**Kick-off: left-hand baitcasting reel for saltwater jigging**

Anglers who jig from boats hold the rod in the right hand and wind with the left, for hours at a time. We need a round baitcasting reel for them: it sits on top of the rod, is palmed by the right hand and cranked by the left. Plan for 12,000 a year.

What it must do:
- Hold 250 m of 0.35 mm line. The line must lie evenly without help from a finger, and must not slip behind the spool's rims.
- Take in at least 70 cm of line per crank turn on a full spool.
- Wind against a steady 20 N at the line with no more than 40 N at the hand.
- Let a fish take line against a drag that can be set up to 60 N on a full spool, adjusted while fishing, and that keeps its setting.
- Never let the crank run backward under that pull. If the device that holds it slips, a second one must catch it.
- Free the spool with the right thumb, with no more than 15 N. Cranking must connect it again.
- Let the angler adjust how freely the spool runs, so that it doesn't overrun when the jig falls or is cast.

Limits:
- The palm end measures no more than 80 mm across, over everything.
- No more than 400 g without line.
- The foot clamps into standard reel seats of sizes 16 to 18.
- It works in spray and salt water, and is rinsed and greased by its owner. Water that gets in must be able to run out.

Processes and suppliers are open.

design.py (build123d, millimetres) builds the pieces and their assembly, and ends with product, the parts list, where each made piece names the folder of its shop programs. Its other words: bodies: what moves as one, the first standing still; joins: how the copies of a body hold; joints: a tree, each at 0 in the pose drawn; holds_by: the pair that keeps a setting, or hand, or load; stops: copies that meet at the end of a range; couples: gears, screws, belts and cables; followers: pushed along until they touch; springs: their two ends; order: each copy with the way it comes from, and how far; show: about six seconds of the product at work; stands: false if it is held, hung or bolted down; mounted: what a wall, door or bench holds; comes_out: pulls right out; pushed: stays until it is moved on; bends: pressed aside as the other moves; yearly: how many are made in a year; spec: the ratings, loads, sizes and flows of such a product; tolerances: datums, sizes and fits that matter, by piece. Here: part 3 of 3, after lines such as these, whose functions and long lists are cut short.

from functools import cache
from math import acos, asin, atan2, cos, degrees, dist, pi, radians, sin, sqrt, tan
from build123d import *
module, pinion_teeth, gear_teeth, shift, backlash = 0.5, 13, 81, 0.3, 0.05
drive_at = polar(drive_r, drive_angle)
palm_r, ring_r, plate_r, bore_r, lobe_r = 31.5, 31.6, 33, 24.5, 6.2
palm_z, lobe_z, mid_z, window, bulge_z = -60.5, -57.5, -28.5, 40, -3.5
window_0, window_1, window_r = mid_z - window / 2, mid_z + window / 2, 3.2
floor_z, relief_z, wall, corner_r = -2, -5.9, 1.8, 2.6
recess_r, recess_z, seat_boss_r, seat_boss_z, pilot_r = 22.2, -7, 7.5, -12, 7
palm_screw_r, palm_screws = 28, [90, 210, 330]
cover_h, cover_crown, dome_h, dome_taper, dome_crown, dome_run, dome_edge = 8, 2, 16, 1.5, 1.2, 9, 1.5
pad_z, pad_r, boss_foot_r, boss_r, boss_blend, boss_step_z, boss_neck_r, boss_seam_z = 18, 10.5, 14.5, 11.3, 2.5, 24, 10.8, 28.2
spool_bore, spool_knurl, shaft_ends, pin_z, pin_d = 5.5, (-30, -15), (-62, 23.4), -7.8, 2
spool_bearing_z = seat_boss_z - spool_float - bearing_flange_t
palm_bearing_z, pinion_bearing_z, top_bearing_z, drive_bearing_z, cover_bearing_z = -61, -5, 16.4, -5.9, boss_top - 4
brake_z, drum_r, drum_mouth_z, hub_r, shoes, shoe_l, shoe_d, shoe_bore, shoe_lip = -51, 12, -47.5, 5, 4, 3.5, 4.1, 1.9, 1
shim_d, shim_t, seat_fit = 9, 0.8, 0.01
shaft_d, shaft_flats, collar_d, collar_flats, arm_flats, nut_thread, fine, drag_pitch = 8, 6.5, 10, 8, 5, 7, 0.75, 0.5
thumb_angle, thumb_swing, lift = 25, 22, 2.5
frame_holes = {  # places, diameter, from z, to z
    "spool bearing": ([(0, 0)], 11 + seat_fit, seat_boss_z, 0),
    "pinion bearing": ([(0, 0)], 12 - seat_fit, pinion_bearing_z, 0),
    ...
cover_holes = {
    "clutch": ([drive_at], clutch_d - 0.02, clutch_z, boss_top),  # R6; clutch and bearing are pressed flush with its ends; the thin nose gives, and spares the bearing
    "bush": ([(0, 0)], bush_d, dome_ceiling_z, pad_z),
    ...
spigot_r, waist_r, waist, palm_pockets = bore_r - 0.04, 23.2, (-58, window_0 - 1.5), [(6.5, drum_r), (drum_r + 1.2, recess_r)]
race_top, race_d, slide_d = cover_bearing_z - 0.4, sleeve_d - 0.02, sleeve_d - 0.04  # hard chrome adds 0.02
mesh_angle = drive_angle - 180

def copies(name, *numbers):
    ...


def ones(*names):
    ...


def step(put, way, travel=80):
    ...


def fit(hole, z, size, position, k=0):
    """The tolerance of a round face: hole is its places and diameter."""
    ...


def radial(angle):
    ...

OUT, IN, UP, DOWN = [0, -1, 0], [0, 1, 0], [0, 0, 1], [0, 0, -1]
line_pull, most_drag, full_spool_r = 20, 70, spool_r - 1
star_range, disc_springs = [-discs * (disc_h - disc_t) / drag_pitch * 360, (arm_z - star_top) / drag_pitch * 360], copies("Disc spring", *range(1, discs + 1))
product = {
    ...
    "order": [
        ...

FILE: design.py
        step("@pinion", OUT), step(copies("Yoke spring", 1, 2), OUT),
        *[step(name, OUT) for name in ["Drive gear-1", "Drag washer-1", "Drag plate-1", "Drag washer-2", "Drag plate-2", "Drag washer-3", "Pressure plate-1", "Sleeve-1"]],
        {"group": "gear cover", "steps": [step("Gear cover-1", UP), step("Cap bush-1", IN), step("Shim-2", IN), step(ones("Bearing inner", "Bearing outer"), IN), step("Roller clutch-1", IN), step(ones("Cover bearing inner", "Cover bearing outer"), OUT), step("O-ring-1", OUT)]},
        step("@gear cover", OUT), step(copies("Cover screw", 1, 2), OUT), step("Cover screw-3", IN),
        {"group": "spool", "steps": [step("Spool shaft-1", UP), step(ones("Spool bearing inner", "Spool bearing outer"), OUT), step("Cross pin-1", radial(mesh_angle)), step("Spool-1", IN), step("Brake hub-1", IN),
                                     *[step(f"Brake shoe-{k + 1}", radial(mesh_angle + 360 / shoes * k), 10) for k in range(shoes)]]},
        step("@spool", IN, 100),

        {"group": "palm cover", "steps": [step("Palm cover-1", UP), step("Shim-1", OUT), step(ones("Palm bearing inner", "Palm bearing outer"), OUT)]},

        step("@palm cover", IN), step(copies("Palm screw", 1, 2, 3), IN),
        {"group": "cap", "steps": [step("Tension cap-1", UP), step("Cushion-1", IN)]},
        {"group": "star", "steps": [step("Star-1", UP), step("Drag nut-1", IN)]},
        *[step(name, OUT) for name in ["@cap", *disc_springs, "Click plate-1", "Thrust washer-1", "@star", "Arm washer-1"]],
        {"group": "knob", "steps": [step("Knob core-1", UP), step("Knob grip-1", OUT), step(ones("Neck bearing inner", "Neck bearing outer"), IN), step(ones("Knob bearing inner", "Knob bearing outer"), OUT)]},
        {"group": "handle", "steps": [step("Arm-1", UP), *[step(name, OUT) for name in ["Spindle-1", "@knob", "Knob screw-1", "Knob plate-1", copies("Plate screw", 1, 2)]]]},
        *[step(name, OUT) for name in ["@handle", "Handle nut-1", "Retainer-1", "Lock screw-1"]],
    ],
    "tolerances": {
        "Frame": {"general": "ISO 2768-mK", "datums": [[0, plate_r - wall / 2, 0], [0, 0, -3]], "features": [
            *[fit(frame_holes[name], z, "H7", 0.04) for name, z in (("spool bearing", -10), ("pinion bearing", -3), ("drive bearing", -4))],
            fit(frame_holes["tube"], -5, "H7", 0.1), fit(frame_holes["pawl post"], -3, "H7", 0.1), fit(([(0, 0)], 2 * bore_r), window_0 - 1, "H7", 0.04),
            *[fit(frame_holes["dowels"], -3, "H7", 0.03, k) for k in range(2)], *[fit(frame_holes["kick pins"], -3, "H7", 0.2, k) for k in range(3)],
            {"at": [0, palm_r - 1, palm_z], "place": 0.05}, {"at": [0, seat_boss_r - 1, seat_boss_z], "place": 0.05}]},
        "Gear cover": {"general": "ISO 2768-mK", "datums": [[0, plate_r - wall / 2, 0], [*drive_at, pad_z]], "features": [
            fit(cover_holes["clutch"], pad_z, [-0.011, 0], 0.04), fit(cover_holes["bush"], dome_h, "H7", 0.04), *[fit(cover_holes["dowels"], 2, "H7", 0.03, k) for k in range(2)]]},
        "Palm cover": {"general": "ISO 2768-mK", "datums": [[0, -palm_screw_r, palm_z], [spigot_r, 0, window_0 - 0.5]], "features": [
            fit(([(0, 0)], 10 - seat_fit), palm_bearing_z + 2, "H6", 0.03), {"at": [0, 0, shaft_ends[0] - shim_t], "place": 0.03}]},
        "Cap bush": {"general": "ISO 2768-mK", "features": [fit(([(0, 0)], 11 - seat_fit), top_bearing_z + 2, "H6", 0.02)]},
        "Spool shaft": {"general": "ISO 2768-fH", "datums": [[0, 0, shaft_ends[0]]], "features": [
            fit(([(0, 0)], 3), palm_bearing_z + 2, "h6", 0.02), fit(([(0, 0)], 5), spool_bearing_z + 2, "h6", 0.02), {"at": [2.6, 0, spool_bearing_z], "place": 0.05}]},
        "Drive shaft": {"general": "ISO 2768-mK", "features": [fit(([(0, 0)], collar_d), drive_bearing_z + 1.5, "h6", 0.02)]},
        "Sleeve": {"general": "ISO 2768-fH", "features": [fit(([(0, 0)], race_d), pad_z, "h6", 0.02), fit(([(0, 0)], slide_d), cover_bearing_z + 2, "h6", 0.02)]},
    },
    "spec": {
        "grams": 400, "use": "held, outdoor, wet, salt water",
        "work": [{"drive": "thumb bar", "by": "finger", "out": "pinion", "travel": lift}, {"drive": "wind", "by": "hand", "out": "wind in", "newtons": line_pull * full_spool_r}],
        "loads": [{"on": "Spool-1", "newtons": most_drag, "way": [-1, 0, 0]}, {"joint": "wind", "newton_metres": most_drag * full_spool_r * gear_teeth / pinion_teeth / 1000}],
    },
    "show": [
        {"move": {"thumb bar": -thumb_swing}, "seconds": 0.6}, {"move": {"thumb bar": 0}, "seconds": 0.4}, {"move": {"star": -288}, "seconds": 0.8},
        {"move": {"wind": 720, "knob": -720}, "seconds": 3.6, "steady": True}, {"move": {"drag": -120}, "seconds": 0.8},
    ],
}
